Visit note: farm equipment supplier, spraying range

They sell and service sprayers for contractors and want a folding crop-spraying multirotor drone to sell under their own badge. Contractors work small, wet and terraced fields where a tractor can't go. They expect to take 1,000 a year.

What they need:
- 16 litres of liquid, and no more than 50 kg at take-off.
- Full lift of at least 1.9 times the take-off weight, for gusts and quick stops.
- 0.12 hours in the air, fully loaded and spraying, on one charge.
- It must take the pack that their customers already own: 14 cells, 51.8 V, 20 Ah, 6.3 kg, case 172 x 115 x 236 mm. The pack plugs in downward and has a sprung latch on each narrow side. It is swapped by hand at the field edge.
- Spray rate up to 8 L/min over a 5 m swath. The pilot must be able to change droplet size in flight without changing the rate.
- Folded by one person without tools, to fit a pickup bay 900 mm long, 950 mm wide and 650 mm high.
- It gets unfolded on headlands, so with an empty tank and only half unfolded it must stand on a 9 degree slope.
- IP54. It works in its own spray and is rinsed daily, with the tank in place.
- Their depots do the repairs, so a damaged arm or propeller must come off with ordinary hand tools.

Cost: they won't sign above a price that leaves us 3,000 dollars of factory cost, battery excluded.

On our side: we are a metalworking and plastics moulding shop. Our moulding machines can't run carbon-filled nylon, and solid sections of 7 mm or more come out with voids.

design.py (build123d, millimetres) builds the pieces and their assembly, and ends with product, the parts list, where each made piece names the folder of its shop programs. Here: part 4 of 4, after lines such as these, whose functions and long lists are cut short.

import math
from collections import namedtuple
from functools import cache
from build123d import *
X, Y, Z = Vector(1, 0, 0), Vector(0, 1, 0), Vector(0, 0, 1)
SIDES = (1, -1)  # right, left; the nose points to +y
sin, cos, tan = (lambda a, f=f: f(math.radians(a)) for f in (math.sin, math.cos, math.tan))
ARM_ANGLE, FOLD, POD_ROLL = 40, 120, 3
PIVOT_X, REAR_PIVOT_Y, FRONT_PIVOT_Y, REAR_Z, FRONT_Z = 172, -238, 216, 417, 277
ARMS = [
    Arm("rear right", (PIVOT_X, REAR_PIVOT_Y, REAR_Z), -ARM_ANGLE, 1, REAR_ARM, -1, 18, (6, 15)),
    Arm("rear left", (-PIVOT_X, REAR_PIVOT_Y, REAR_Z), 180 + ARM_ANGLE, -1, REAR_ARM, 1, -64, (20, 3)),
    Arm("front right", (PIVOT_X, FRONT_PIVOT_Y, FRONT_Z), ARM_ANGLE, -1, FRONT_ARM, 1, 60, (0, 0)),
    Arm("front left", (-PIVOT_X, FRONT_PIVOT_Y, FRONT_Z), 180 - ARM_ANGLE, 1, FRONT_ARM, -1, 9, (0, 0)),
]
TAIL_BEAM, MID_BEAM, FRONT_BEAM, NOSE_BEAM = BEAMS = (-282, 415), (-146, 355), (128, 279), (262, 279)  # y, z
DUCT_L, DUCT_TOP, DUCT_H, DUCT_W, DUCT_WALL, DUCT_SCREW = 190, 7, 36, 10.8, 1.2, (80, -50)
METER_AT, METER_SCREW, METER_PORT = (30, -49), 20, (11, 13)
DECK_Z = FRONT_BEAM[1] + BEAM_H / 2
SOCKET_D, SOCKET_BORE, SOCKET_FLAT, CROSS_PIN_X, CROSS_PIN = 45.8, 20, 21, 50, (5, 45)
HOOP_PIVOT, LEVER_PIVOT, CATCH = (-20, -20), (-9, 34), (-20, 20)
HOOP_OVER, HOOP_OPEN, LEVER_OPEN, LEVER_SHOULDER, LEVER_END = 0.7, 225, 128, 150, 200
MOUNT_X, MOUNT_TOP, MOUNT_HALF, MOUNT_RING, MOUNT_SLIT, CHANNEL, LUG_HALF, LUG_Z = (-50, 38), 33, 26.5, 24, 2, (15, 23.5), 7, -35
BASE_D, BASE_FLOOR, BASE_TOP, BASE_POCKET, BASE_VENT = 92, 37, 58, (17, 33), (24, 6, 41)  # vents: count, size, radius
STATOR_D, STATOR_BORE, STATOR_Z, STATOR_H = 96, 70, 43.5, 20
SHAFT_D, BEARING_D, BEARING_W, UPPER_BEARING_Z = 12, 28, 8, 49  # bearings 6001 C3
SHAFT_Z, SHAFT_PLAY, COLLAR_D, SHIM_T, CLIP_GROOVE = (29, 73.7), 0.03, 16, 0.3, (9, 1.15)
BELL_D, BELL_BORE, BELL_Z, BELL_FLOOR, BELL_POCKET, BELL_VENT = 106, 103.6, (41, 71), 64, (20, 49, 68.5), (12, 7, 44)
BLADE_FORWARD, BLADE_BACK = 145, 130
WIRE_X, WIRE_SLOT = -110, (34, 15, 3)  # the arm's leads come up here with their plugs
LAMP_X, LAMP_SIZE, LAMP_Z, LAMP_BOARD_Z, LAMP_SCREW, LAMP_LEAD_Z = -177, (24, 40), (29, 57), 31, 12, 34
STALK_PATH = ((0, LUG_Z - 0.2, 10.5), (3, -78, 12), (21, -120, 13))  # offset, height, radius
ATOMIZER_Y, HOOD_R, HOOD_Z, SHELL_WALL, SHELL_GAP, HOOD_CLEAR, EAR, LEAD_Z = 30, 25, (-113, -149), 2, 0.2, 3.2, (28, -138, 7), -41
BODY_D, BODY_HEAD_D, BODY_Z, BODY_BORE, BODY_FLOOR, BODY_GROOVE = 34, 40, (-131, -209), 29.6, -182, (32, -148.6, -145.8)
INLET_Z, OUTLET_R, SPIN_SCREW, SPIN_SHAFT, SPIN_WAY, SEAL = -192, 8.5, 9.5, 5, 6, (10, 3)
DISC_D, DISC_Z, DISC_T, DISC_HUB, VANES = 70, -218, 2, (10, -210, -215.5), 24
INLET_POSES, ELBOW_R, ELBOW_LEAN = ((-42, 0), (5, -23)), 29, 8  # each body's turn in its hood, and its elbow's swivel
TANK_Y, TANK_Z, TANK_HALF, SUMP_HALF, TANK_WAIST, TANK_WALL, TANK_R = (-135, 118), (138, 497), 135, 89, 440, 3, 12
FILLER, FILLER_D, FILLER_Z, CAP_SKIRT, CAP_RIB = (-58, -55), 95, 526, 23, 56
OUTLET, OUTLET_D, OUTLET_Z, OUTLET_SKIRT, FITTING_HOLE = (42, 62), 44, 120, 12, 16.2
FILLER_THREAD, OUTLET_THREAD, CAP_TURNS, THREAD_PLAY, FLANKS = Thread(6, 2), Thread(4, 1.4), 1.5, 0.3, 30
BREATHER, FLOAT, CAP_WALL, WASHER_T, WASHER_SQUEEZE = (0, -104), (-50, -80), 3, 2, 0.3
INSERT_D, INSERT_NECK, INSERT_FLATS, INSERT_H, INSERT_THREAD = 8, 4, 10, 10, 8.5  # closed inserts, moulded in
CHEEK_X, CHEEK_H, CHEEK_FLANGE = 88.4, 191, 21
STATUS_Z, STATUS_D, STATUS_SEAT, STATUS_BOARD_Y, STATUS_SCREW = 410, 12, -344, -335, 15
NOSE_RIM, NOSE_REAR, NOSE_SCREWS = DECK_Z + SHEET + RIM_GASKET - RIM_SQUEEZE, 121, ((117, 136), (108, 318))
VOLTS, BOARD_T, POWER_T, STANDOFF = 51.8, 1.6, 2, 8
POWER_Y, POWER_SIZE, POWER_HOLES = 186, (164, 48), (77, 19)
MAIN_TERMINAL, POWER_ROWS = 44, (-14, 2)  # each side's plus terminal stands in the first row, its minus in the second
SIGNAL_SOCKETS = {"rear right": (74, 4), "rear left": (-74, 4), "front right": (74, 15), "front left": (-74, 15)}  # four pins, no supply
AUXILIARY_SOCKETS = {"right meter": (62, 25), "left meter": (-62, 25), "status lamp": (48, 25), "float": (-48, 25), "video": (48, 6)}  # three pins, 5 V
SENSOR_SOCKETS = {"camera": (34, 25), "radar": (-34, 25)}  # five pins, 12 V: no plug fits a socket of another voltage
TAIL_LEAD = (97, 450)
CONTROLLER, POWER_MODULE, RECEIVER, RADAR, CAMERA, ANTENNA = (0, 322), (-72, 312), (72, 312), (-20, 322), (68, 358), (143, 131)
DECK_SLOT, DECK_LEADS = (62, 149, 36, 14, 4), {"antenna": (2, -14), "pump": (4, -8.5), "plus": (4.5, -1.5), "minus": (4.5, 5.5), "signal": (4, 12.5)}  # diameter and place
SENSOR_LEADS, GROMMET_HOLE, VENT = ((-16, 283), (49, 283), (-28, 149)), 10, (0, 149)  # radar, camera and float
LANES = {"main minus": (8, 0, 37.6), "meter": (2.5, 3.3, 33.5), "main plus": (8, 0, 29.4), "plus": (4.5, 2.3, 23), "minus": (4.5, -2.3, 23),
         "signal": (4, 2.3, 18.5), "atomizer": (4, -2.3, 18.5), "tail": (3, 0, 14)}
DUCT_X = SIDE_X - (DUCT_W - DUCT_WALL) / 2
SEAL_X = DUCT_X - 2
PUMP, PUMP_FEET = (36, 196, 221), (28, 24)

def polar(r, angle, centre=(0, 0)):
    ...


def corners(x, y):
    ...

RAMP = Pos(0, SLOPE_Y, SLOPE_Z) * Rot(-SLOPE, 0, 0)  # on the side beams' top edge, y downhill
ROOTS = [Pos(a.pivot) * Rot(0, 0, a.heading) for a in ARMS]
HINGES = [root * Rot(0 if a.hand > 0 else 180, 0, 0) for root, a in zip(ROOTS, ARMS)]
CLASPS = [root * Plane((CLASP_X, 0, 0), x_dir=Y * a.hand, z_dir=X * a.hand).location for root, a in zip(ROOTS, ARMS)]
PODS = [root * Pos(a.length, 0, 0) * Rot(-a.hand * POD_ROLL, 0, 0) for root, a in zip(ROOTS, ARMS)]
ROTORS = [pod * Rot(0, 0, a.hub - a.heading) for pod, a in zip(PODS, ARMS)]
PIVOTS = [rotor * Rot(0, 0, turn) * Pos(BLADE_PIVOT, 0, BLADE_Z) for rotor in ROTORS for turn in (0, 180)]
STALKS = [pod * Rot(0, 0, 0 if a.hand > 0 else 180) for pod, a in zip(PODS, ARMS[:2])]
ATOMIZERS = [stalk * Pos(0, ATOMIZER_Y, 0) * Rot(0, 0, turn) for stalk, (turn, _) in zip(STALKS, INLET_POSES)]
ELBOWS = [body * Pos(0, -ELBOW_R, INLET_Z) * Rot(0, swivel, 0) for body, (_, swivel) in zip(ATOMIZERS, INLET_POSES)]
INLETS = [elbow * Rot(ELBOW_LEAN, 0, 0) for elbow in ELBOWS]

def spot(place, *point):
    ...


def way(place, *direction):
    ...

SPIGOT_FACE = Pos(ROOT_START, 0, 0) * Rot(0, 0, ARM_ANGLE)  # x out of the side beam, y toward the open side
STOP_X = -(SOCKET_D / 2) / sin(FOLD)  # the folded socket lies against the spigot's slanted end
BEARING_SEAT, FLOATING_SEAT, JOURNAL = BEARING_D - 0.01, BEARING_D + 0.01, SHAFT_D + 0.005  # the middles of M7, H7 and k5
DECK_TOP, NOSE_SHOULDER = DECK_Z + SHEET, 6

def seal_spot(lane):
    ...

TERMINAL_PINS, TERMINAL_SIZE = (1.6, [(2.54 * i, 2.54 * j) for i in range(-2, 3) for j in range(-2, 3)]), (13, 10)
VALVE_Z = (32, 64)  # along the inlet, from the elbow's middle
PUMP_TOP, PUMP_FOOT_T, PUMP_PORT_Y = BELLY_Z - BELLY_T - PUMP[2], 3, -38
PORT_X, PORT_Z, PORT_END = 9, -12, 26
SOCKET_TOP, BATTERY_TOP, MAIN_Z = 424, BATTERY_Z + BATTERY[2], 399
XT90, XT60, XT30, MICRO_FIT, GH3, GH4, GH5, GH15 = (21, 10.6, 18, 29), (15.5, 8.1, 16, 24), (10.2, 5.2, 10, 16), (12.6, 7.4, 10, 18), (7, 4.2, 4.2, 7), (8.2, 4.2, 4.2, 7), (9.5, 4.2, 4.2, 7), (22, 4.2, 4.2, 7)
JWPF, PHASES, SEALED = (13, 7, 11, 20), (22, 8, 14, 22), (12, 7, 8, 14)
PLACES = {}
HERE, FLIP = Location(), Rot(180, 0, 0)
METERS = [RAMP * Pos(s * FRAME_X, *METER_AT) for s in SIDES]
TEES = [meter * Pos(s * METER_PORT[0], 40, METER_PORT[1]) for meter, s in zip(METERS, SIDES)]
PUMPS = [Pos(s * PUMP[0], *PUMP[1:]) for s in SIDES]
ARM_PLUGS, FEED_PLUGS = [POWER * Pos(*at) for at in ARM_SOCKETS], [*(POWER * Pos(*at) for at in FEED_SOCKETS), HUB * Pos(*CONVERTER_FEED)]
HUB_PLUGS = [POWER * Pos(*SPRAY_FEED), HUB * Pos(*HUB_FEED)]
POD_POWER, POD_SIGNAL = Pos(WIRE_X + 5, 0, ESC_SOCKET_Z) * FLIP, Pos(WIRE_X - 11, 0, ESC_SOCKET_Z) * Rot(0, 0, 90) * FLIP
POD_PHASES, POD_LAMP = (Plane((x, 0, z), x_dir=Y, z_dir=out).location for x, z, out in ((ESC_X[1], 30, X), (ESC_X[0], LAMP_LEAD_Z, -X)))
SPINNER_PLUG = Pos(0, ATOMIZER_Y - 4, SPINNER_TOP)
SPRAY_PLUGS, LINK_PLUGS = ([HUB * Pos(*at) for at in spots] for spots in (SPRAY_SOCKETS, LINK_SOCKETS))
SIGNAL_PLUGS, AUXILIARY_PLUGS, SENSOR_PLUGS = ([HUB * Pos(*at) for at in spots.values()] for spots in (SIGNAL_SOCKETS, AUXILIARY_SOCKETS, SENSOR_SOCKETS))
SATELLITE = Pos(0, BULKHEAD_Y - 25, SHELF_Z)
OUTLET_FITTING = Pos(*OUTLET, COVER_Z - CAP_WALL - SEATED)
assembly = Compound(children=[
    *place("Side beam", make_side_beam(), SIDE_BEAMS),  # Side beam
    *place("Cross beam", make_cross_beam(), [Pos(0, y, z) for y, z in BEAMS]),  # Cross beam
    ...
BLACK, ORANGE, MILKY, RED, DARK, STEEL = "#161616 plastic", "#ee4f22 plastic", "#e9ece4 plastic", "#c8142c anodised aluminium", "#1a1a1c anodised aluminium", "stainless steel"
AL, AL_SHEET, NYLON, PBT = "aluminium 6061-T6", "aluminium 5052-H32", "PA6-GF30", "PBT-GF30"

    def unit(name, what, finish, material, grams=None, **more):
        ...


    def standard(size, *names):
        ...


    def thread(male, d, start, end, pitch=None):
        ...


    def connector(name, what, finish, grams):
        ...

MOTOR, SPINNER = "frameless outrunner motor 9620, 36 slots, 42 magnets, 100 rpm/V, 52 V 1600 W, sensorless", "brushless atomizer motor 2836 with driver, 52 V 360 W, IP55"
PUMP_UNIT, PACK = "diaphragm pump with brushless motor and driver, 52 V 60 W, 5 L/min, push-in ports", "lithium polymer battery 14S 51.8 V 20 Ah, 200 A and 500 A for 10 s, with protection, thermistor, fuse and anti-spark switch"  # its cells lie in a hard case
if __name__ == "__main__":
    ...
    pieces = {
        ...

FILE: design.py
        **unit("Atomizer motor", SPINNER, DARK, AL, 75, threads=[thread(False, 3, (s * SPIN_SCREW, 0, BODY_FLOOR), (s * SPIN_SCREW, 0, BODY_FLOOR + 6)) for s in SIDES]),
        **unit("Atomizer motor rotor", SPINNER, STEEL, "stainless steel 304", 25, threads=[thread(False, 3, (0, 0, DISC_HUB[2]), (0, 0, DISC_HUB[2] + 7))]),
        **unit("Shaft seal", "radial lip seal 5 x 10 x 3, FKM", "black rubber", "rubber FKM"),
        **unit("Inlet elbow", "push-in swivel elbow M8 with thread sealant, 8 mm hose", BLACK, "acetal (POM)", 8, threads=[thread(True, 8, (0, ELBOW_R - BODY_HEAD_D / 2, 0), (0, ELBOW_R - BODY_HEAD_D / 2 + 6, 0))]),
        **unit("Inlet hose", "polyurethane hose 8 x 5", "clear", "TPU", 1), **unit("Bleed hose", "polyurethane hose 8 x 5, cut to 220", "clear", "TPU", 8),
        **unit("Anti-drip valve", "push-in anti-drip check valve, 8 mm hose", "#1c1c34 plastic", "PP", 10),
        **unit("Tank insert", "closed hexagon mould-in insert M5 for rotational moulding", "brass", "brass C360", threads=[thread(False, 5, (0, 0, 0), (0, 0, INSERT_THREAD))]),
        **unit("Breather valve", "tank breather valve M12", "#c4c6c8 plastic", "PP", 14, threads=[thread(True, 12, (0, 0, 0), (0, 0, -11), 1.5)]),
        **unit("Breather nut", "lock nut M12", BLACK, "PP", 1, threads=[thread(False, 12, (0, 0, 0), (0, 0, 6), 1.5)]),
        **unit("Level float", "float level switch M12", "white plastic", "PP", 15, threads=[thread(True, 12, (0, 0, 0), (0, 0, -20), 1.5)]),
        **unit("Float nut", "flange nut M12", BLACK, "PP", 7, threads=[thread(False, 12, (0, 0, 0), (0, 0, -14), 1.5)]),
        **unit("Strainer", "screw-on suction strainer M16, 50 mesh", "#3050b0 plastic", "PP", 10, threads=[thread(False, 16, (0, 0, 0), (0, 0, 10), 1.5)]),
        **unit("Outlet fitting", "bulkhead fitting M16 with two push-in ports, 12 mm hose", BLACK, "PP", 18, threads=[thread(True, 16, (0, 0, 0), (0, 0, 15), 1.5)]),
        **unit("Outlet washer", "sealing washer 16 x 28 x 2, FKM", "black rubber", "rubber FKM"), **unit("Tank washer", "sealing washer 12 x 22 x 2, FKM", "black rubber", "rubber FKM"),
        **unit("Right pump", f"{PUMP_UNIT}, outlet right", BLACK, NYLON, 280), **unit("Right pump rotor", f"{PUMP_UNIT}, outlet right", STEEL, "stainless steel 304", 60),
        **unit("Left pump", f"{PUMP_UNIT}, outlet left", BLACK, NYLON, 280), **unit("Left pump rotor", f"{PUMP_UNIT}, outlet left", STEEL, "stainless steel 304", 60),
        **unit("Right flow meter", "turbine flow meter 5 V, 8 mm hose", "#d8dcd8 plastic", "acetal (POM)", 28), **unit("Left flow meter", "turbine flow meter 5 V, 8 mm hose", "#d8dcd8 plastic", "acetal (POM)", 28),
        **unit("Bleed tee", "push-in stem tee, 8 mm hose", "#d8dcd8 plastic", "acetal (POM)", 7), **unit("Bleed valve", "push-in air bleed valve, 8 mm hose", "#e4cfc8 plastic", "PP", 9),
        **unit("Battery", PACK, BLACK, "PC-ABS", 6280), **unit("Battery release", PACK, "aluminium", AL, 20), **unit("Battery socket", "floating blade battery connector 60 V 300 A, 450 A for 10 s", BLACK, "PA6-GF30 V0", 75),
        **unit("Grommet", "split rubber grommet 3 x 10", "black rubber", "rubber EPDM"), **unit("Satellite receiver", "GNSS receiver with compass, 5 V, IP67", BLACK, "ASA", 25),
        **standard("STANDOFF M3x10", "Board post"), **standard("CLINCH M3", "Deck nut"), **standard("CLINCH M4", "Canopy nut", "Pump nut"),
        **unit("Sensor grommet", "split rubber grommet 4 x 10", "black rubber", "rubber EPDM"), **unit("Bay vent", "snap-in membrane vent for a 10 mm hole, IP67", BLACK, "TPE", 1),
        **unit("Main terminal", "board screw terminal M6, 13 x 13, 25 pins, 240 A", "tin", "brass C360", threads=[thread(False, 6, (0, 0, TERMINAL_SIZE[1]), (0, 0, 1))]),
        **unit("Main lug", "crimp ring terminal M6, 6 AWG", "tin", "copper", 6),
        **unit("Stop receiver", "radio stop receiver below 1 GHz, 12 V 0.2 W, with four normally closed contacts, spring antenna and hand transmitter", "#1f6b35 plastic", "FR4", 5),
        **connector("Arm power", "XT90 90 A", "yellow plastic", 7), **connector("Feed", "XT30 30 A", "yellow plastic", 1), **connector("Spray", "Micro-Fit 6-pin 8 A", BLACK, 1),
        **connector("Hub feed", "XT60 60 A", "yellow plastic", 3), **connector("Pod power", "XT90 90 A", "yellow plastic", 7), **connector("Pod signal", "JST JWPF 4-pin sealed", "white plastic", 1),
        **connector("Phase", "3-pole 4 mm bullet 100 A", "yellow plastic", 4), **connector("Lamp", "JST GH 4-pin", "white plastic", 0.2), **connector("Atomizer", "sealed 4-pole 15 A", BLACK, 1),
        **connector("Signal", "JST GH 4-pin", "white plastic", 0.2), **connector("Link", "JST GH 15-pin", "white plastic", 0.5),
        **connector("Auxiliary", "JST GH 3-pin", "white plastic", 0.2), **connector("Sensor", "JST GH 5-pin", "white plastic", 0.2),
        **unit("Flight controller", "agricultural flight controller with damped inertial unit and barometer, 5 V 5 W", "aluminium", AL, 90),
        **unit("Power module", "power module 60 V to 5 V 5 A with voltage sensor", DARK, AL, 45), **unit("Radio receiver", "radio air unit 2.4 GHz for control, telemetry and video, 5 V 6 W", DARK, AL, 50),
        **unit("Terrain radar", "terrain radar 24 GHz, 12 V 2 W, CAN, IP67", "#8c8c8c plastic", "ASA", 85), **unit("Camera", "FPV camera 12 V 1.5 W, IP67", BLACK, "ASA", 30),
        **unit("Antenna", "stub antenna 2.4 GHz with SMA bulkhead", BLACK, "TPU", 6, threads=[thread(True, 6.35, (0, 0, 0), (0, 0, -8), 0.7)]),
        **unit("Antenna nut", "SMA nut 1/4-36", "brass", "brass C360", threads=[thread(False, 6.35, (0, 0, 0), (0, 0, 2), 0.7)]),
    }

    # ---- Bodies and joints. Copies are numbered arm by arm: rear right, rear left, front right, front left
    def share(names, k=0, of=1):
        """The k-th of so many equal parts of each piece's copies."""
        found = []
        for name in [names] if isinstance(names, str) else names:
            n = len(PLACES[name]) // of
            found += [f"{name}-{k * n + i + 1}" for i in range(n)]
        return found

    def where(copy):
        name, number = copy.rsplit("-", 1)
        return PLACES[name][int(number) - 1]

    def xyz(v, digits=3):
        return [round(c, digits) + 0 for c in Vector(v)]

    def hinge(name, on, moves, frame, sense=1, **more):
        return {"name": name, "type": "hinge", "on": on, "moves": moves, "at": xyz(frame.position), "axis": xyz(way(frame, 0, 0, sense), 6), **more}

    def stop(joint, at, *between):
        return {"joint": joint, "at": at, "between": list(between)}

    TUBES = [f"{a.name.capitalize()} arm tube-1" for a in ARMS]
    LENSES = [*share("Red lamp lens"), *share("Green lamp lens")]
    VANE_COPIES = [*share("CW propeller blade", 0, 2), *share("CCW propeller blade"), *share("CW propeller blade", 1, 2)]
    HANDS = ("right", "left")
    POD_CONNECTORS = ("Pod power", "Pod signal", "Phase", "Lamp")
    POD_SOCKETS, POD_PLUGS = ([f"{kind} {half}" for kind in POD_CONNECTORS] for half in ("socket", "plug"))
    ON_ARM = ["Arm socket", "Pivot screw", "Cross pin", "Motor mount", "Clamp screw", "Clamp nut", "Tube screw, thread lock", "Motor base", "Motor screw, thread lock", "Bearing outer ring", "Bearing wave spring", "Motor stator",
              "Controller collar", "Collar screw, thread lock", "Controller tray", "Tray screw, thread lock", "Heat sink", "Speed controller", "Lamp board", "Lamp screw", "Pod guard", "Guard screw, nylon patch",
              *POD_SOCKETS, *POD_PLUGS]
    ON_REAR_ARM = ["Stalk shell", "Stalk cover", "Hood screw", "Stalk bolt", "Stalk washer", "Stalk nut", "Atomizer body", "Atomizer motor", "Atomizer screw, thread lock", "Shaft seal", "Port plug, thread lock",
                   "Inlet elbow", "Inlet hose", "Anti-drip valve", "Atomizer socket", "Atomizer plug"]
    ON_ROTOR = ["Bearing inner ring", "Motor shaft", "Shaft shim", "Shaft clip", "Motor magnet ring", "Motor bell", "Bell washer", "Bell screw, thread lock", "Lower propeller clamp",
                "Upper propeller clamp", "Propeller screw, thread lock", "Blade bolt, thread lock", "Blade bush", "Blade washer", "Blade wave spring"]
    BLADES_STOWED, STOW_TURN = 86, (0, 0, 20, 20)

    def stowed(k):
        """Blades folded back along the arm, and its clasp open."""
        a = ARMS[k]
        hub = (a.heading + 90 + a.hand * STOW_TURN[k] - a.hub + 180) % 360 - 180
        return {f"{a.name} lever": LEVER_OPEN, f"{a.name} hoop": HOOP_OPEN, f"{a.name} blade 1": BLADES_STOWED - a.blades[0], f"{a.name} blade 2": -BLADES_STOWED - a.blades[1], f"{a.name} rotor": hub}

    bodies, joints, stops, drives, joins = {"frame": ["Side beam-1"]}, [], [], [], []
    for k, a in enumerate(ARMS):
        arm, fold, rotor, hoop, lever = (f"{a.name} {part}" for part in ("arm", "fold", "rotor", "hoop", "lever"))
        the = lambda name: share(name, k, 4)[0]
        bodies[arm] = [TUBES[k], LENSES[k], *share(ON_ARM, k, 4), *(share(ON_REAR_ARM, k, 2) if k < 2 else [])]
        bodies[rotor] = share(ON_ROTOR, k, 4)
        bodies[hoop], bodies[lever] = share(["Clasp hoop", "Clasp pad", "Lever screw", "Lever wave washer"], k, 4), [the("Clasp lever")]
        first = {**stowed(k + 2), f"{ARMS[k + 2].name} fold": FOLD} if k < 2 else {}  # the front arms fold before the rear ones
        # the clasp locks a spread arm; the disc springs' friction holds it anywhere else
        joints += [hinge(fold, "frame", arm, HINGES[k], range=[0, FOLD], after={**first, **stowed(k)}, holds_by=[the("Pivot disc spring"), the("Pivot screw")]),
                   hinge(hoop, "frame", hoop, CLASPS[k] * Pos(*HOOP_PIVOT), -1, range=[-HOOP_OVER, HOOP_OPEN], after={lever: LEVER_OPEN}, holds_by=[the("Clasp lever"), the("Catch pin")]),
                   # the hook's crest draws the hoop past its seat, against the pad; the washer keeps an open lever from flapping
                   hinge(lever, hoop, lever, CLASPS[k] * Pos(*LEVER_PIVOT), -1, range=[0, LEVER_OPEN], after={hoop: -HOOP_OVER}, holds_by=[the("Lever wave washer"), the("Clasp lever")]),
                   hinge(rotor, arm, rotor, PODS[k] * Pos(0, 0, STATOR_Z))]
        stops += [stop(fold, 0, the("Arm socket"), the("Arm root")), stop(fold, FOLD, the("Arm socket"), the("Root spigot")),
                  stop(hoop, -HOOP_OVER, the("Clasp pad"), TUBES[k]), stop(hoop, HOOP_OPEN, the("Clasp hoop"), TUBES[k]),
                  stop(lever, 0, the("Clasp lever"), the("Catch pin")), stop(lever, LEVER_OPEN, the("Clasp lever"), the("Clasp hoop"))]
        drives.append({"joint": rotor, "by": [the("Motor stator"), the("Motor magnet ring")], "rated": 4.4, "peak": 9.5, "speed": 4300 * 6})
        for i, posed in enumerate(a.blades):
            name, vane = f"{a.name} blade {i + 1}", VANE_COPIES[2 * k + i]
            ahead, back = a.spin * BLADE_FORWARD - posed, -a.spin * BLADE_BACK - posed
            bodies[name] = [vane, *share("Blade root bush", 2 * k + i, 8)]
            joins.append([*bodies[name], "overmould"])
            joints.append(hinge(name, rotor, name, PIVOTS[2 * k + i], range=sorted([ahead, back]), holds_by=[share("Blade washer", 2 * k + i, 8)[1], vane]))
            behind = share("Propeller screw, thread lock", k, 4)[corners(1, 1).index((-SIDES[i], -SIDES[i] * a.spin))]
            stops += [stop(name, ahead, vane, the("Upper propeller clamp")), stop(name, back, vane, behind)]
        joins += [[the("Arm socket"), TUBES[k], "glue"], [the("Cross pin"), the("Arm socket"), "press"], [the("Motor mount"), TUBES[k], "clamp"], [the("Clasp pad"), the("Clasp hoop"), "glue"],
                  [the("Motor stator"), the("Motor base"), "glue"], [the("Motor magnet ring"), the("Motor bell"), "glue"], [the("Speed controller"), the("Heat sink"), "glue"],
                  *([bush, the("Arm root"), "press"] for bush in share("Pivot bush", k, 4)), *([dowel, held, "press"] for dowel in share("Spigot dowel", k, 4) for held in (the("Root spigot"), f"Side beam-{k % 2 + 1}")),
                  [the("Bearing outer ring"), the("Motor base"), "press"], *([ring, the("Motor shaft"), "press"] for ring in share("Bearing inner ring", k, 4)), [the("Shaft clip"), the("Motor shaft"), "snap"],
                  *([socket, the("Speed controller"), "solder"] for socket in share(POD_SOCKETS, k, 4))]
    for k, hand in enumerate(HANDS):
        disc, pump = f"{hand} disc", f"{hand} pump"
        the = lambda name: share(name, k, 2)[0]
        bodies[disc], bodies[pump] = share(["Atomizer motor rotor", "Spray disc", "Disc screw, thread lock"], k, 2), [f"{hand.title()} pump rotor-1"]
        joints += [hinge(disc, f"{ARMS[k].name} arm", disc, ATOMIZERS[k] * Pos(0, 0, BODY_FLOOR)), hinge(pump, "frame", pump, PUMPS[k] * Rot(-90, 0, 0))]
        drives += [{"joint": disc, "by": [the("Atomizer motor"), the("Atomizer motor rotor")], "rated": 0.17, "peak": 0.3, "speed": 14000 * 6},
                   {"joint": pump, "by": [f"{hand.title()} pump-1", *bodies[pump]], "rated": 0.15, "peak": 0.3, "speed": 3500 * 6}]
        joins += [[the("Stalk shell"), the("Atomizer body"), "clamp"], [the("Stalk cover"), the("Atomizer body"), "clamp"], [the("Shaft seal"), the("Atomizer body"), "press"],
                  # push-in fittings hold hose and stem by a toothed collet
                  [the("Inlet hose"), the("Inlet elbow"), "press"], [the("Inlet hose"), the("Anti-drip valve"), "press"], [the("Bleed tee"), f"{hand.title()} flow meter-1", "press"],
                  [the("Bleed hose"), the("Bleed tee"), "press"], [the("Bleed hose"), the("Bleed valve"), "press"],
                  ["Battery-1", the("Battery cheek"), "snap"],  # the pack's own sprung latches, which its release draws back
                  [the("Grommet"), "Tail bulkhead-1", "snap"], [the("Atomizer socket"), the("Atomizer motor"), "glue"], [the("Lead seal"), "Canopy gasket-1", "glue"], [the("Deck seal"), "Nose deck-1", "press"]]
    bodies["filler cap"] = ["Filler cap-1", "Filler gasket-1"]
    joints.append({**hinge("filler cap", "frame", "filler cap", where("Filler cap-1"), range=[0, 360 * CAP_TURNS], comes_out=True), "type": "screw", "pitch": FILLER_THREAD.pitch})
    CONNECTORS = ("Arm power", "Hub feed", "Feed", "Spray", "Signal", "Auxiliary", "Sensor", "Link")
    SOCKETS = {"Power board": [*share(["Main terminal", "Arm power socket"]), "Hub feed socket-1", *share("Feed socket")[:2]],
               "Hub board": ["Hub feed socket-2", share("Feed socket")[2], *share(["Spray socket", "Signal socket", "Auxiliary socket", "Sensor socket", "Link socket", "Stop receiver"])]}
    joins += [*([part, "Nose deck-1", "press"] for part in share(["Deck nut", "Canopy nut", "Board post"])), *([nut, "Pump plate-1", "press"] for nut in share("Pump nut")),
              *([grommet, "Nose deck-1", "snap"] for grommet in share(["Bay vent", "Sensor grommet"])), ["Canopy gasket-1", "Nose deck-1", "glue"],
              *(["Tank-1", insert, "overmould"] for insert in share("Tank insert")),
              ["Filler neck-1", "Tank-1", "weld"], ["Outlet neck-1", "Tank-1", "weld"],
              ["Filler gasket-1", "Filler cap-1", "press"], ["Outlet gasket-1", "Outlet cover-1", "press"], ["Satellite receiver-1", "Tail bulkhead-1", "glue"],  # the receiver sits on foam tape
              ["Status lens-1", "Tail canopy-1", "glue"], *([socket, f"{name}-1", "solder"] for name, sockets in SOCKETS.items() for socket in sockets),
              # mated plugs hold by their sprung contacts and latches
              *([plug, socket, "press"] for kind in (*CONNECTORS, *POD_CONNECTORS, "Atomizer") for plug, socket in zip(share(f"{kind} plug"), share(f"{kind} socket")))]

    # ---- Order of assembly
    def put(copies, toward=None, travel=30):
        return [{"put": [copies] if isinstance(copies, str) else list(copies), **({"from": xyz(Vector(toward).normalized(), 6), "travel": travel} if toward else {})}]

    def along(copies, travel=35, sense=1):
        """Each comes in along its own axis; those that are parallel go in one step."""
        steps = {}
        for copy in copies:
            steps.setdefault(tuple(xyz(way(where(copy), 0, 0, sense), 6)), []).append(copy)
        return [step for toward, alike in steps.items() for step in put(alike, toward, travel)]

    def group(name, steps, toward, travel):
        return [{"group": name, "steps": steps}, *put(f"@{name}", toward, travel)]

    def screwed_on(name, steps, toward, at, form):
        built_aside, step = group(name, steps, toward, 60)
        return [built_aside, {**step, "lead": form.pitch, "at": [*at, 0]}]

    def side_steps(k):
        hand, out, the = HANDS[k], X * SIDES[k], lambda name: share(name, k, 2)[0]
        fix = lambda *names: along(share(names, k, 2))
        skid_steps = [*put(f"{hand.title()} skid-1"), *along(share("Leg socket", k, 2), 50), *fix("Leg bolt, thread lock")]
        spigots = [step for i in (k, k + 2) for step in (*put(f"Root spigot-{i + 1}", out, 40), *along(share("Spigot screw, thread lock", i, 4)), *along(share("Spigot dowel", i, 4), 25))]
        return [*put(the("Side beam")), *spigots,
                *put(the("Tank rail"), out), *fix("Rail screw, thread lock"), *group(f"{hand} skid", skid_steps, out, 60), *fix("Leg screw, thread lock"),
                *put(f"{hand.title()} flow meter-1", out), *fix("Meter screw, thread lock")]

    def root_steps(k):
        bushes = share("Pivot bush", k, 4)
        steps = [*put(f"Arm root-{k + 1}"), *along(bushes[:1], 8, -1), *along(bushes[1:], 8, -1), *along(share("Root wall washer", k, 4)), *along(share("Root wall screw, thread lock", k, 4))]
        return [*group(f"{ARMS[k].name} root", steps, way(HINGES[k] * SPIGOT_FACE, 0, -1, 0), 45), *along(share("Root screw, thread lock", k, 4))]  # over the spigot's bevels

    def atomizer_steps(k):
        the, fix = lambda name: share(name, k, 2)[0], lambda *names: along(share(names, k, 2))
        up, across = way(PODS[k], 0, 0, 1), way(STALKS[k], 1, 0, 0)
        motor = [*put([the("Atomizer motor"), the("Atomizer motor rotor")]), *fix("Atomizer socket")]
        steps = [*put(the("Atomizer body")), *put(the("Shaft seal"), up, 60), *group(f"{HANDS[k]} atomizer motor", motor, up, 90), *fix("Atomizer screw, thread lock", "Atomizer plug"),
                 *put(the("Spray disc"), -up), *fix("Disc screw, thread lock", "Port plug, thread lock"), *put(the("Stalk cover"), -across, 40), *put(the("Stalk shell"), across, 40), *fix("Hood screw"),
                 *put(the("Inlet elbow"), way(ELBOWS[k], 0, -1, 0), 12), *along([the("Inlet hose")], 14), *along([the("Anti-drip valve")], 12)]
        return [*group(f"{HANDS[k]} atomizer", steps, -up, 30), *fix("Stalk washer"), *fix("Stalk bolt"), *fix("Stalk nut")]

    def arm_steps(k):
        name, the, fix = ARMS[k].name, lambda name: share(name, k, 4)[0], lambda *names: along(share(names, k, 4))
        up, out = way(PODS[k], 0, 0, 1), way(PODS[k], 1, 0, 0)
        lower, upper = zip(share("Bearing outer ring", k, 4), share("Bearing inner ring", k, 4))
        shaft = [*put(the("Motor shaft")), *put(upper, -up, 30)]  # pressed by its inner ring; the lower bearing by a sleeve that bears on both rings
        base = [*put(the("Motor base")), *put(the("Bearing wave spring"), up, 15), *group(f"{name} shaft", shaft, up, 40), *put(lower, -up, 15), *put(the("Shaft shim"), -up, 10),
                *put(the("Shaft clip"), way(ROTORS[k], -1, 0, 0), 20)]
        tray = [*put(the("Controller tray")), *put(the("Lamp board"), up), *put(LENSES[k], up), *fix("Lamp screw")]
        steps = [*put(TUBES[k]), *put(the("Arm socket"), -out, 60), *along([the("Cross pin")], 50), *put(the("Controller collar"), out, 200), *put(the("Motor mount"), out, 90),
                 *fix("Tube screw, thread lock", "Clamp screw"), *fix("Clamp nut"), *group(f"{name} tray", tray, up, 30), *fix("Collar screw, thread lock"),
                 *group(f"{name} motor base", base, up, 30), *fix("Motor screw, thread lock"), *put(the("Motor stator"), up, 40),
                 *group(f"{name} bell", [*put(the("Motor bell")), *put(the("Motor magnet ring"), -up)], up, 40), *put(the("Bell washer"), up, 10), *fix("Bell screw, thread lock")]
        controller = [*put(the("Speed controller")), *along(share(POD_SOCKETS, k, 4), 10), *along(share(POD_PLUGS, k, 4), 15), *put(the("Heat sink"), up)]
        wired = [*group(f"{name} controller", controller, up, 45), *fix("Tray screw, thread lock"), *(atomizer_steps(k) if k < 2 else []), *put(the("Pod guard"), out), *fix("Guard screw, nylon patch")]
        hoop = [*put(the("Clasp hoop")), *put(the("Clasp pad"), way(CLASPS[k], 0, 0, 1), 15)]
        return [*group(f"{name} arm", steps, out, 90), *fix("Pivot disc spring"), *fix("Pivot screw"), *group(f"{name} hoop", hoop, way(CLASPS[k], *polar(1, -26), 0), 70), *fix("Hoop screw"),
                *put(the("Clasp lever"), way(CLASPS[k], *polar(1, 205), 0), 30), *along([the("Lever wave washer")], 8), *along([the("Lever screw")], 12), *fix("Catch pin"), *wired]

    def propeller_steps(k):
        up, washers = way(PODS[k], 0, 0, 1), share("Blade washer", k, 4)
        vanes = [step for i in (2 * k, 2 * k + 1) for step in group(f"blade {i + 1}", [*put(VANE_COPIES[i]), *along(share("Blade root bush", i, 8), 15)], up, 20)]
        steps = [*put(f"Lower propeller clamp-{k + 1}"), *put(share("Blade bush", k, 4), up, 10), *put(share("Blade wave spring", k, 4), up, 15), *put(washers[::2], up, 15),
                 *vanes, *put(washers[1::2], up, 10), *put(f"Upper propeller clamp-{k + 1}", up, 15), *along(share("Blade bolt, thread lock", k, 4))]
        return [*group(f"{ARMS[k].name} propeller", steps, up, 30), *along(share("Propeller screw, thread lock", k, 4))]

    def board_steps(name):
        return group(name.lower(), [*put(f"{name}-1"), *put(SOCKETS[name], Z)], Z, 30)

    order = [
        *side_steps(0), *put(share("Cross beam"), -X), *group("left side", side_steps(1), -X, 40), *along(share("Beam screw, thread lock")),
        *(step for k in range(4) for step in root_steps(k)),
        *put(share("Battery cheek"), Z, 200), *along(share("Cheek screw, thread lock")), *put("Battery socket-1", Z, 70), *along(share("Socket screw, thread lock")),
        *group("bulkhead", [*put("Tail bulkhead-1"), *put(share("Grommet"), -Y, 10), *put("Satellite receiver-1", Z)], -Y, 30), *along(share("Bulkhead screw, thread lock"), 12),
        *group("tail canopy", [*put("Tail canopy-1"), *put("Status lens-1", Y, 100), *put("Status board-1", Y, 100), *along(share("Status screw"))], -Y, 110), *along(share("Tail screw")),
        *group("pumps", [*put("Pump plate-1"), *along(share("Pump nut"), 5), *(step for hand in HANDS for step in put([f"{hand.title()} pump-1", *bodies[f"{hand} pump"]], -Z)), *along(share("Pump screw, thread lock"))], -Z, 60),
        *along(share("Pump plate screw, thread lock")),
        *group("deck", [*put("Nose deck-1"), *along(share(["Deck nut", "Canopy nut"]), 5), *put(share("Board post"), -Z, 15), *put(share(["Deck seal", "Sensor grommet", "Canopy gasket"]), Z, 10), *put("Bay vent-1", -Z, 10),
                        *put(["Terrain radar-1", "Camera-1"], -Z), *along(share("Sensor screw, nylon patch")), *put(share("Antenna"), Z), *put(share("Antenna nut"), -Z)], Z, 40),
        *along(share("Deck screw, thread lock")), *put(["Flight controller-1", "Power module-1", "Radio receiver-1"], Z), *along(share("Module screw, nylon patch")),
        *board_steps("Power board"), *board_steps("Hub board"), *along(share("Board screw, thread lock")), *put(share("Main lug"), Z), *along(share("Terminal screw, thread lock")),
        # the looms are laid along the side beams and out through the spigots before the ducts cover them; each arm slides over its loom
        *put(share([f"{kind} plug" for kind in CONNECTORS]), Z), *put(share("Lead seal"), Z),
        *(step for k, s in enumerate(SIDES) for step in put(share("Wiring duct", k, 2), X * -s)), *along(share("Duct screw, thread lock")),
        *group("tank", [*put("Tank-1"), *along(share("Tank insert"), 15, -1), *along(["Filler neck-1", "Outlet neck-1"], 10), *put(share("Tank washer"), Z, 420),
                        *put("Level float-1", Z, 420), *put("Float nut-1", -Z), *put("Breather valve-1", Z, 15),
                        {"put": ["Breather nut-1"], "path": [[0, 0, -12], xyz(Vector(FILLER) - Vector(BREATHER)), [0, 0, 60]]},
                        *screwed_on("outlet", [*put("Outlet cover-1"), *put("Outlet washer-1", -Z, 10), *put("Outlet fitting-1", -Z, 20), *put("Outlet gasket-1", Z, 20), *put("Strainer-1", Z, 20)], -Z, OUTLET, OUTLET_THREAD),
                        *screwed_on("filler cap", [*put("Filler cap-1"), *put("Filler gasket-1", -Z)], Z, FILLER, FILLER_THREAD)], Z, 400),
        *along(share("Tank screw, thread lock"), 20), *put(share("Bleed tee"), way(RAMP, 0, 1, 0), 14), *put(share("Bleed hose"), way(RAMP, 0, 0, -1), 10), *put(share("Bleed valve"), -Z),
        *(step for k in (2, 3, 0, 1) for step in arm_steps(k)), *(step for k in range(4) for step in propeller_steps(k)),
        *put("Nose canopy-1", Z, 110), *along(share("Nose screw"), 110), *put(["Battery-1", "Battery release-1"], Z, 260)]

    # ---- Supply rails and what they feed
    # 51.8 V (58.8 V full, 46 V empty): 130 to 147 A in a loaded hover while spraying, 390 A for 10 s with every drive at its peak.
    #   Battery (200 A, 500 A peak) with its fuse and anti-spark switch, battery socket (300 A, 450 A peak), a pair of 6 AWG leads in each duct, two 240 A terminals a pole, power board.
    #   Four XT90 sockets, 12 AWG, each 28 A in hover, 35 A rated and 90 A peak: speed controllers (120 A); three phase leads from each to its stator (99 A peak).
    #   XT60, 16.5 A and 30 A peak, behind a 30 A fuse: hub board, with a Micro-Fit lead (two contacts a pole, and the speed signal)
    #     for each atomizer (7 A, 12.4 A peak, 15 A fuse) and each pump (1.2 A, 2.4 A peak, 5 A fuse).
    #   Two XT30, each behind a 3 A fuse of its own: power module, and the 12 V converter. All fuses are 80 V blades that break 1000 A.
    # 12 V, 0.5 A: converter on the hub board; terrain radar and camera, each by its GH lead, and the stop receiver on the same board.
    # 5 V, 5 A: power module; flight controller, and from it the radio receiver, the satellite receiver and, over the two link leads
    #   and the hub board, both flow meters, the level float and the status board.
    # 5 V, 0.3 A: each speed controller; its lamp board. Throttle and CAN reach each controller by its signal lead, and it reports its current.
    # The motors are sensorless and have no brakes. The pilot stops them by radio, or by the stop receiver, which breaks all four throttle lines and must keep them open until the pack is switched off; the battery's switch cuts all rails.
    def lead(d, finish, *legs):
        """Each leg is a body, a place and corners in it; the corners are rounded to a little over three diameters."""
        path = [(body, spot(frame, *corner)) for body, frame, *points in legs for corner in points]
        runs = [q - p for (_, p), (_, q) in zip(path, path[1:])]
        wants = [0, *(3.3 * d * tan(u.get_angle(v) / 2) for u, v in zip(runs, runs[1:])), 0]
        room = [min(1, (run.length - 0.4) / (a + b + 1e-6)) for run, a, b in zip(runs, wants, wants[1:])]
        through = [(*path[0], runs[0])]
        for i, (body, corner) in enumerate(path[1:-1], 1):
            back = wants[i] * min(room[i - 1:i + 1])
            ends = ((runs[i - 1], -back), (runs[i], back)) if back > 1 else ((runs[i - 1].normalized() + runs[i].normalized(), 0),)
            through += [(body, corner + run.normalized() * by, run) for run, by in ends]
        return {"d": d, "finish": finish, "through": [[body, xyz(p, 2), xyz(run.normalized())] for body, p, run in [*through, (*path[-1], runs[-1])]]}

    def fixed(*points):
        return "frame", HERE, *points

    def from_plug(plug, kind, rise, offset=0):
        return "frame", plug, (offset, 0, kind[3]), (offset, 0, kind[3] + rise)

    def rearward(side, lane, end=-DUCT_L / 2 - 8):
        """From the nose bay through its seal and up the duct."""
        (_, across, depth), (x, z) = LANES[lane], seal_spot(lane)
        return [fixed(*((side * (SEAL_X + x), NOSE_REAR + y, NOSE_RIM + z) for y in (24, 8, -14))), ("frame", RAMP, *((side * (DUCT_X + across), y, -depth) for y in (DUCT_L / 2 + 6, end)))]

    def deck_way(side, name, *heights):
        return fixed(*((side * (DECK_SLOT[0] + DECK_LEADS[name][1]), DECK_SLOT[1], z) for z in heights))

    def outward(k, y, z, past_pin, wall_x=None):
        """From the inner face of the side beam through spigot and socket, and over or under the cross pin."""
        a = ARMS[k]
        start = ((wall_x or (DUCT_X if k < 2 else 92)) - PIVOT_X - y * sin(ARM_ANGLE)) / cos(ARM_ANGLE)
        return [("frame", ROOTS[k], (start, a.hand * y, z), (STOP_X - 14, a.hand * y, z)), (f"{a.name} arm", ROOTS[k], (CROSS_PIN_X - 4, a.hand * y, past_pin))]

    def to_plug(arm, plug, kind, rise, offset=0):
        return arm, plug, (offset, 0, kind[3] + rise), (offset, 0, kind[3])

    WIRE, LIVE, HOSE = "black rubber", "red rubber", "clear"
    NOZZLE_X, BYPASS = MOUNT_X[1] + 7, 11.5
    HOSE_DROPS = [(NOZZLE_X, 1, -64), (0, -14, -97)], [(NOZZLE_X, 1, -78)]  # the right one goes round its stalk
    HINGE_LANES = {"plus": ((3.6, 3, 5.5), (-4, 3, 5.5)), "minus": ((8.4, 3, 5.5), (0.8, 3, 5.5)), "signal": ((3.6, -3, -5.2), (2.4, -3, -5.2))}  # rear and front
    SIGNALS = dict(zip([*SIGNAL_SOCKETS, *AUXILIARY_SOCKETS, *SENSOR_SOCKETS], [*SIGNAL_PLUGS, *AUXILIARY_PLUGS, *SENSOR_PLUGS]))
    cables = []
    for k, a in enumerate(ARMS):
        arm, side, pod = f"{a.name} arm", SIDES[k % 2], PODS[k]
        for name, finish, start, end in (("plus", LIVE, from_plug(ARM_PLUGS[k], XT90, 20, 5.5), to_plug(arm, pod * POD_POWER, XT90, 17, 5.5)),
                                         ("minus", WIRE, from_plug(ARM_PLUGS[k], XT90, 20, -5.5), to_plug(arm, pod * POD_POWER, XT90, 12, -5.5)),
                                         ("signal", WIRE, from_plug(SIGNALS[a.name], GH4, 24), to_plug(arm, pod * POD_SIGNAL, JWPF, 14))):
            y, z, past_pin = HINGE_LANES[name][k // 2]
            inside = rearward(side, name) if k < 2 else [deck_way(side, name, 358, FRONT_Z + z)]
            cables.append(lead(LANES[name][0], finish, start, *inside, *outward(k, y, z, past_pin), end))
        for y, turn in ((7, 165), (0, 180), (-7, 195)):
            vent = polar(BASE_VENT[2], turn)
            cables.append(lead(3.5, WIRE, (arm, pod * POD_PHASES, (y, 0, PHASES[3])), (arm, pod, (*vent, 26), (*vent, MOUNT_TOP), (*vent, STATOR_Z - 3.3))))
        for s, finish in zip(SIDES, (WIRE, LIVE)):
            cables.append(lead(1.4, finish, (arm, pod * POD_LAMP, (s * 0.8, 0, GH4[3])), (arm, pod, (LAMP_X + 6, s * 0.8, LAMP_LEAD_Z - 0.8))))
    for k, side in enumerate(SIDES):
        arm, pod, hand, pole = f"{ARMS[k].name} arm", PODS[k], HANDS[k], (LIVE, WIRE)[k]
        hose_x, bypass = CHEEK_X + 4.5, lambda y, z: [(WIRE_X + x, side * y, z) for x in (-WIRE_SLOT[0], WIRE_SLOT[0])]
        for lane, finish, lug, z in zip(("main plus", "main minus"), (LIVE, WIRE), PLACES["Main lug"][2 * k:], (MAIN_Z + 4.2, MAIN_Z - 4.2)):
            cables.append(lead(8, finish, ("frame", lug, (20, 0, 4), (DUCT_X - MAIN_TERMINAL, 0, 4)), *rearward(side, lane), fixed((side * DUCT_X, MID_BEAM[0], z), (side * 22, MID_BEAM[0], z))))
        cables += [
            lead(4, WIRE, from_plug(SPRAY_PLUGS[k], MICRO_FIT, 18), *rearward(side, "atomizer"), *outward(k, 8.2, -3, -5.2),
                 (arm, pod, *bypass(BYPASS, -4), (NOZZLE_X - 1.5, side * 7, -4), (NOZZLE_X - 1.5, side * 7, LEAD_Z + 2), (16, 0, LEAD_Z)),
                 (arm, STALKS[k], (0, 0, LEAD_Z), *((0, y, z) for y, z, _ in STALK_PATH[1:])), to_plug(arm, STALKS[k] * SPINNER_PLUG, SEALED, 3)),
            lead(8, HOSE, ("frame", METERS[k], (side * METER_PORT[0], -18, METER_PORT[1]), (side * METER_PORT[0], -50, METER_PORT[1])),
                 fixed((side * 118, -80, 322), (side * hose_x, -122, 303), (side * hose_x, -160, 303), (side * hose_x, -160, 385)), *outward(k, -3.6, 0.5, -7, hose_x),
                 (arm, pod, *bypass(-BYPASS, -3), (NOZZLE_X, 1, -3), *HOSE_DROPS[k]), (arm, INLETS[k], (0, 0, VALVE_Z[1] + 14), (0, 0, VALVE_Z[1] - 6))),
            lead(12, HOSE, ("frame", OUTLET_FITTING, (side * PORT_X, PORT_END - 10, PORT_Z), (side * PORT_X, PORT_END + 22, PORT_Z)),
                 ("frame", PUMPS[k], (0, PUMP_PORT_Y, OUTLET_FITTING.position.Z + PORT_Z - PUMP[2]), (0, PUMP_PORT_Y, -29))),
            lead(8, HOSE, ("frame", PUMPS[k], (side * 26, PUMP_PORT_Y, 0), (side * 68, PUMP_PORT_Y, 0)), fixed((side * 122, 116, 235)), ("frame", TEES[k], (0, 54, 0), (0, 10, 0))),
            lead(4, WIRE, ("frame", PUMPS[k], (side * 22.5, 25, 0), (side * 50, 10, -22)), fixed((side * 104, 150, 180), (side * 82, 146, 230), (side * 82, 146, 260)),
                 deck_way(side, "pump", 264, 364), to_plug("frame", SPRAY_PLUGS[k + 2], MICRO_FIT, 26)),
            lead(2.5, WIRE, from_plug(SIGNALS[f"{hand} meter"], GH3, 14), fixed((side * 108, POWER_Y, 335)), *rearward(side, "meter", -28),
                 ("frame", METERS[k], (side * 5, -58, 19), (side * 5, -14, 19))),
            lead(2, WIRE, fixed((side * ANTENNA[0], ANTENNA[1], DECK_TOP - 8), (side * ANTENNA[0], ANTENNA[1], 243), (side * 88, 140, 243), (side * 88, 140, 256)), deck_way(side, "antenna", 256, 372),
                 fixed(*((RECEIVER[0] + side * 10, y, z) for y, z in ((283, 360), (283, DECK_TOP + 7), (RECEIVER[1] - 21, DECK_TOP + 7))))),
            lead(1.5, "grey rubber", from_plug(LINK_PLUGS[k], GH15, 12), fixed((side * 13, 288, 337), (side * 13, 288, 321), (side * 13, CONTROLLER[1] - 22, 321))),
            lead(3.5, pole, from_plug(HUB_PLUGS[0], XT60, 14, side * 3.6), to_plug("frame", HUB_PLUGS[1], XT60, 14, side * 3.6)),
            lead(2, pole, from_plug(FEED_PLUGS[0], XT30, 26, side * 2.5), to_plug("frame", FEED_PLUGS[2], XT30, 26, side * 2.5)),
            lead(2, pole, from_plug(FEED_PLUGS[1], XT30, 14, side * 2.5),
                 fixed(*((POWER_MODULE[0] + side * 11, y, z) for y, z in ((282, 348), (282, DECK_TOP + 9), (POWER_MODULE[1] - 21, DECK_TOP + 9))))),
            lead(3, WIRE, fixed((side * 55 + 2 * (side > 0), CONTROLLER[1], DECK_TOP + 8), (side * 36, CONTROLLER[1], DECK_TOP + 8)))]
    tail = lambda side: [*rearward(side, "tail", -140), fixed(*((side * TAIL_LEAD[0], y, TAIL_LEAD[1]) for y in (-215, -313)))]
    cables += [
        lead(3, WIRE, from_plug(SIGNALS["status lamp"], GH3, 30), *tail(1), fixed((6, -316, STATUS_Z), (6, STATUS_BOARD_Y + BOARD_T, STATUS_Z))),
        lead(3, WIRE, fixed((-26, CONTROLLER[1] - 22, 323), (-26, 286, 323), (-26, 286, 356)), *tail(-1), ("frame", SATELLITE, (-19, 2, 5))),
        lead(4, WIRE, from_plug(SIGNALS["float"], GH3, 30),
             fixed((*SENSOR_LEADS[2], 356), (*SENSOR_LEADS[2], 268), (-77, 160, 264), (-77, 139, 225), (-77, 139, TANK_Z[0] - 5), (FLOAT[0] - 8, FLOAT[1] + 40, TANK_Z[0] - 5),
                   (*FLOAT, TANK_Z[0] - 34), (*FLOAT, TANK_Z[0] - 20))),
        lead(4, WIRE, from_plug(SIGNALS["radar"], GH5, 14), fixed((*SENSOR_LEADS[0], 340), (*SENSOR_LEADS[0], DECK_Z - 14), (SENSOR_LEADS[0][0], RADAR[1] - 26, DECK_Z - 14))),
        lead(4, WIRE, from_plug(SIGNALS["camera"], GH5, 14), fixed((*SENSOR_LEADS[1], 340), (*SENSOR_LEADS[1], DECK_Z - 16), (CAMERA[0], CAMERA[1] - 13, DECK_Z - 16))),
        lead(2.5, WIRE, from_plug(SIGNALS["video"], GH3, 20), fixed(*((RECEIVER[0], y, z) for y, z in ((287, 342), (287, DECK_TOP + 13), (RECEIVER[1] - 21, DECK_TOP + 13)))))]

    front, rear = ({f"{a.name} fold": FOLD for a in pair} for pair in (ARMS[2:], ARMS[:2]))
    packed = {joint: value for k in range(4) for joint, value in stowed(k).items()}
    levers = {joint: value for joint, value in packed.items() if joint.endswith("lever")}
    others = {joint: value for joint, value in packed.items() if joint not in levers}
    pressed = {f"{a.name} hoop": -HOOP_OVER for a in ARMS}
    zero = lambda move: dict.fromkeys(move, 0)
    running = {**{f"{a.name} rotor": a.spin * 1800 for a in ARMS}, **{f"{hand} {part}": -3600 for hand in HANDS for part in ("disc", "pump")}}
    show = [*({"move": move, "seconds": seconds} for move, seconds in ((pressed, 0.1), (levers, 0.2), (others, 0.5), (front, 0.6), (rear, 0.6), (zero(rear), 0.6), (zero(front), 0.6),
                                                                     ({**zero(others), **pressed}, 0.5), (zero(levers), 0.2), (zero(pressed), 0.1))),
            {"light": True, "seconds": 0.3}, {"move": running, "seconds": 2.6, "steady": True}]

    FULL_THRUST = 235  # N a rotor, at about 4200 rpm; it hovers fully loaded at 2800
    product = {
        "name": "Folding crop-spraying quadcopter drone", "yearly": 1000, "balances": True,
        "pieces": pieces, "bodies": bodies, "joins": joins, "joints": joints, "stops": stops, "drives": drives,
        "tools": [{"on": "Tank-1", "at": [0, 0, 330], "payload_kg": 16}],
        "cables": cables, "order": order, "show": show,
        "carries": [{"on": ["Tank-1"], "newtons": 160}],
        "tolerances": {  # the bands lie about the drawn sizes, which makes the seats 28 M7 and H7, and the journal 12 k5
            "together": [["Side beam", "Root spigot"]],
            "Motor base": {"general": "ISO 2768-mK", "datums": [[25, 0, MOUNT_TOP], [BEARING_SEAT / 2, 0, MOUNT_TOP + BEARING_W / 2]],
                           "features": [{"at": [0, 0, z + BEARING_W / 2], "size": "JS7", "position": 0.03, "ra": 0.8} for z in (MOUNT_TOP, UPPER_BEARING_Z)]},
            "Motor shaft": {"general": "ISO 2768-fH", "datums": [[SHAFT_D / 2 + 1, 0, UPPER_BEARING_Z + BEARING_W], [SHAFT_D / 2, 0, UPPER_BEARING_Z]],
                            "features": [{"at": [SHAFT_D / 2, 0, UPPER_BEARING_Z], "size": "js5", "ra": 0.8}]},
            "Motor bell": {"general": "ISO 2768-mK", "datums": [[COLLAR_D / 2, 0, BELL_FLOOR], [SHAFT_D / 2, 0, BELL_Z[1]]],
                           "features": [{"at": [SHAFT_D / 2, 0, BELL_Z[1]], "size": "H7", "ra": 1.6}, {"at": [BELL_BORE / 2, 0, STATOR_Z + 5], "size": "H8", "position": 0.05}]}},
        "spec": {"grams": 24300,
                 "volts": VOLTS, "watts": 6400, "run_hours": 0.12, "ip": 54,
                 "loads": [{"on": f"Motor base-{k + 1}", "newtons": FULL_THRUST, "way": [0, 0, 1], "at": xyz(spot(pod, 0, 0, STATOR_Z))} for k, pod in enumerate(PODS) if k % 2 == 0],  # left as right
                 "flows": [{"of": "water", "bar": 1, "in": xyz(spot(inlet, 0, 0, VALVE_Z[1] - 2)), "out": xyz(spot(body, 0, -OUTLET_R, BODY_Z[1] + 1)), "bore": 4}
                           for inlet, body in zip(INLETS, ATOMIZERS)]},
    }
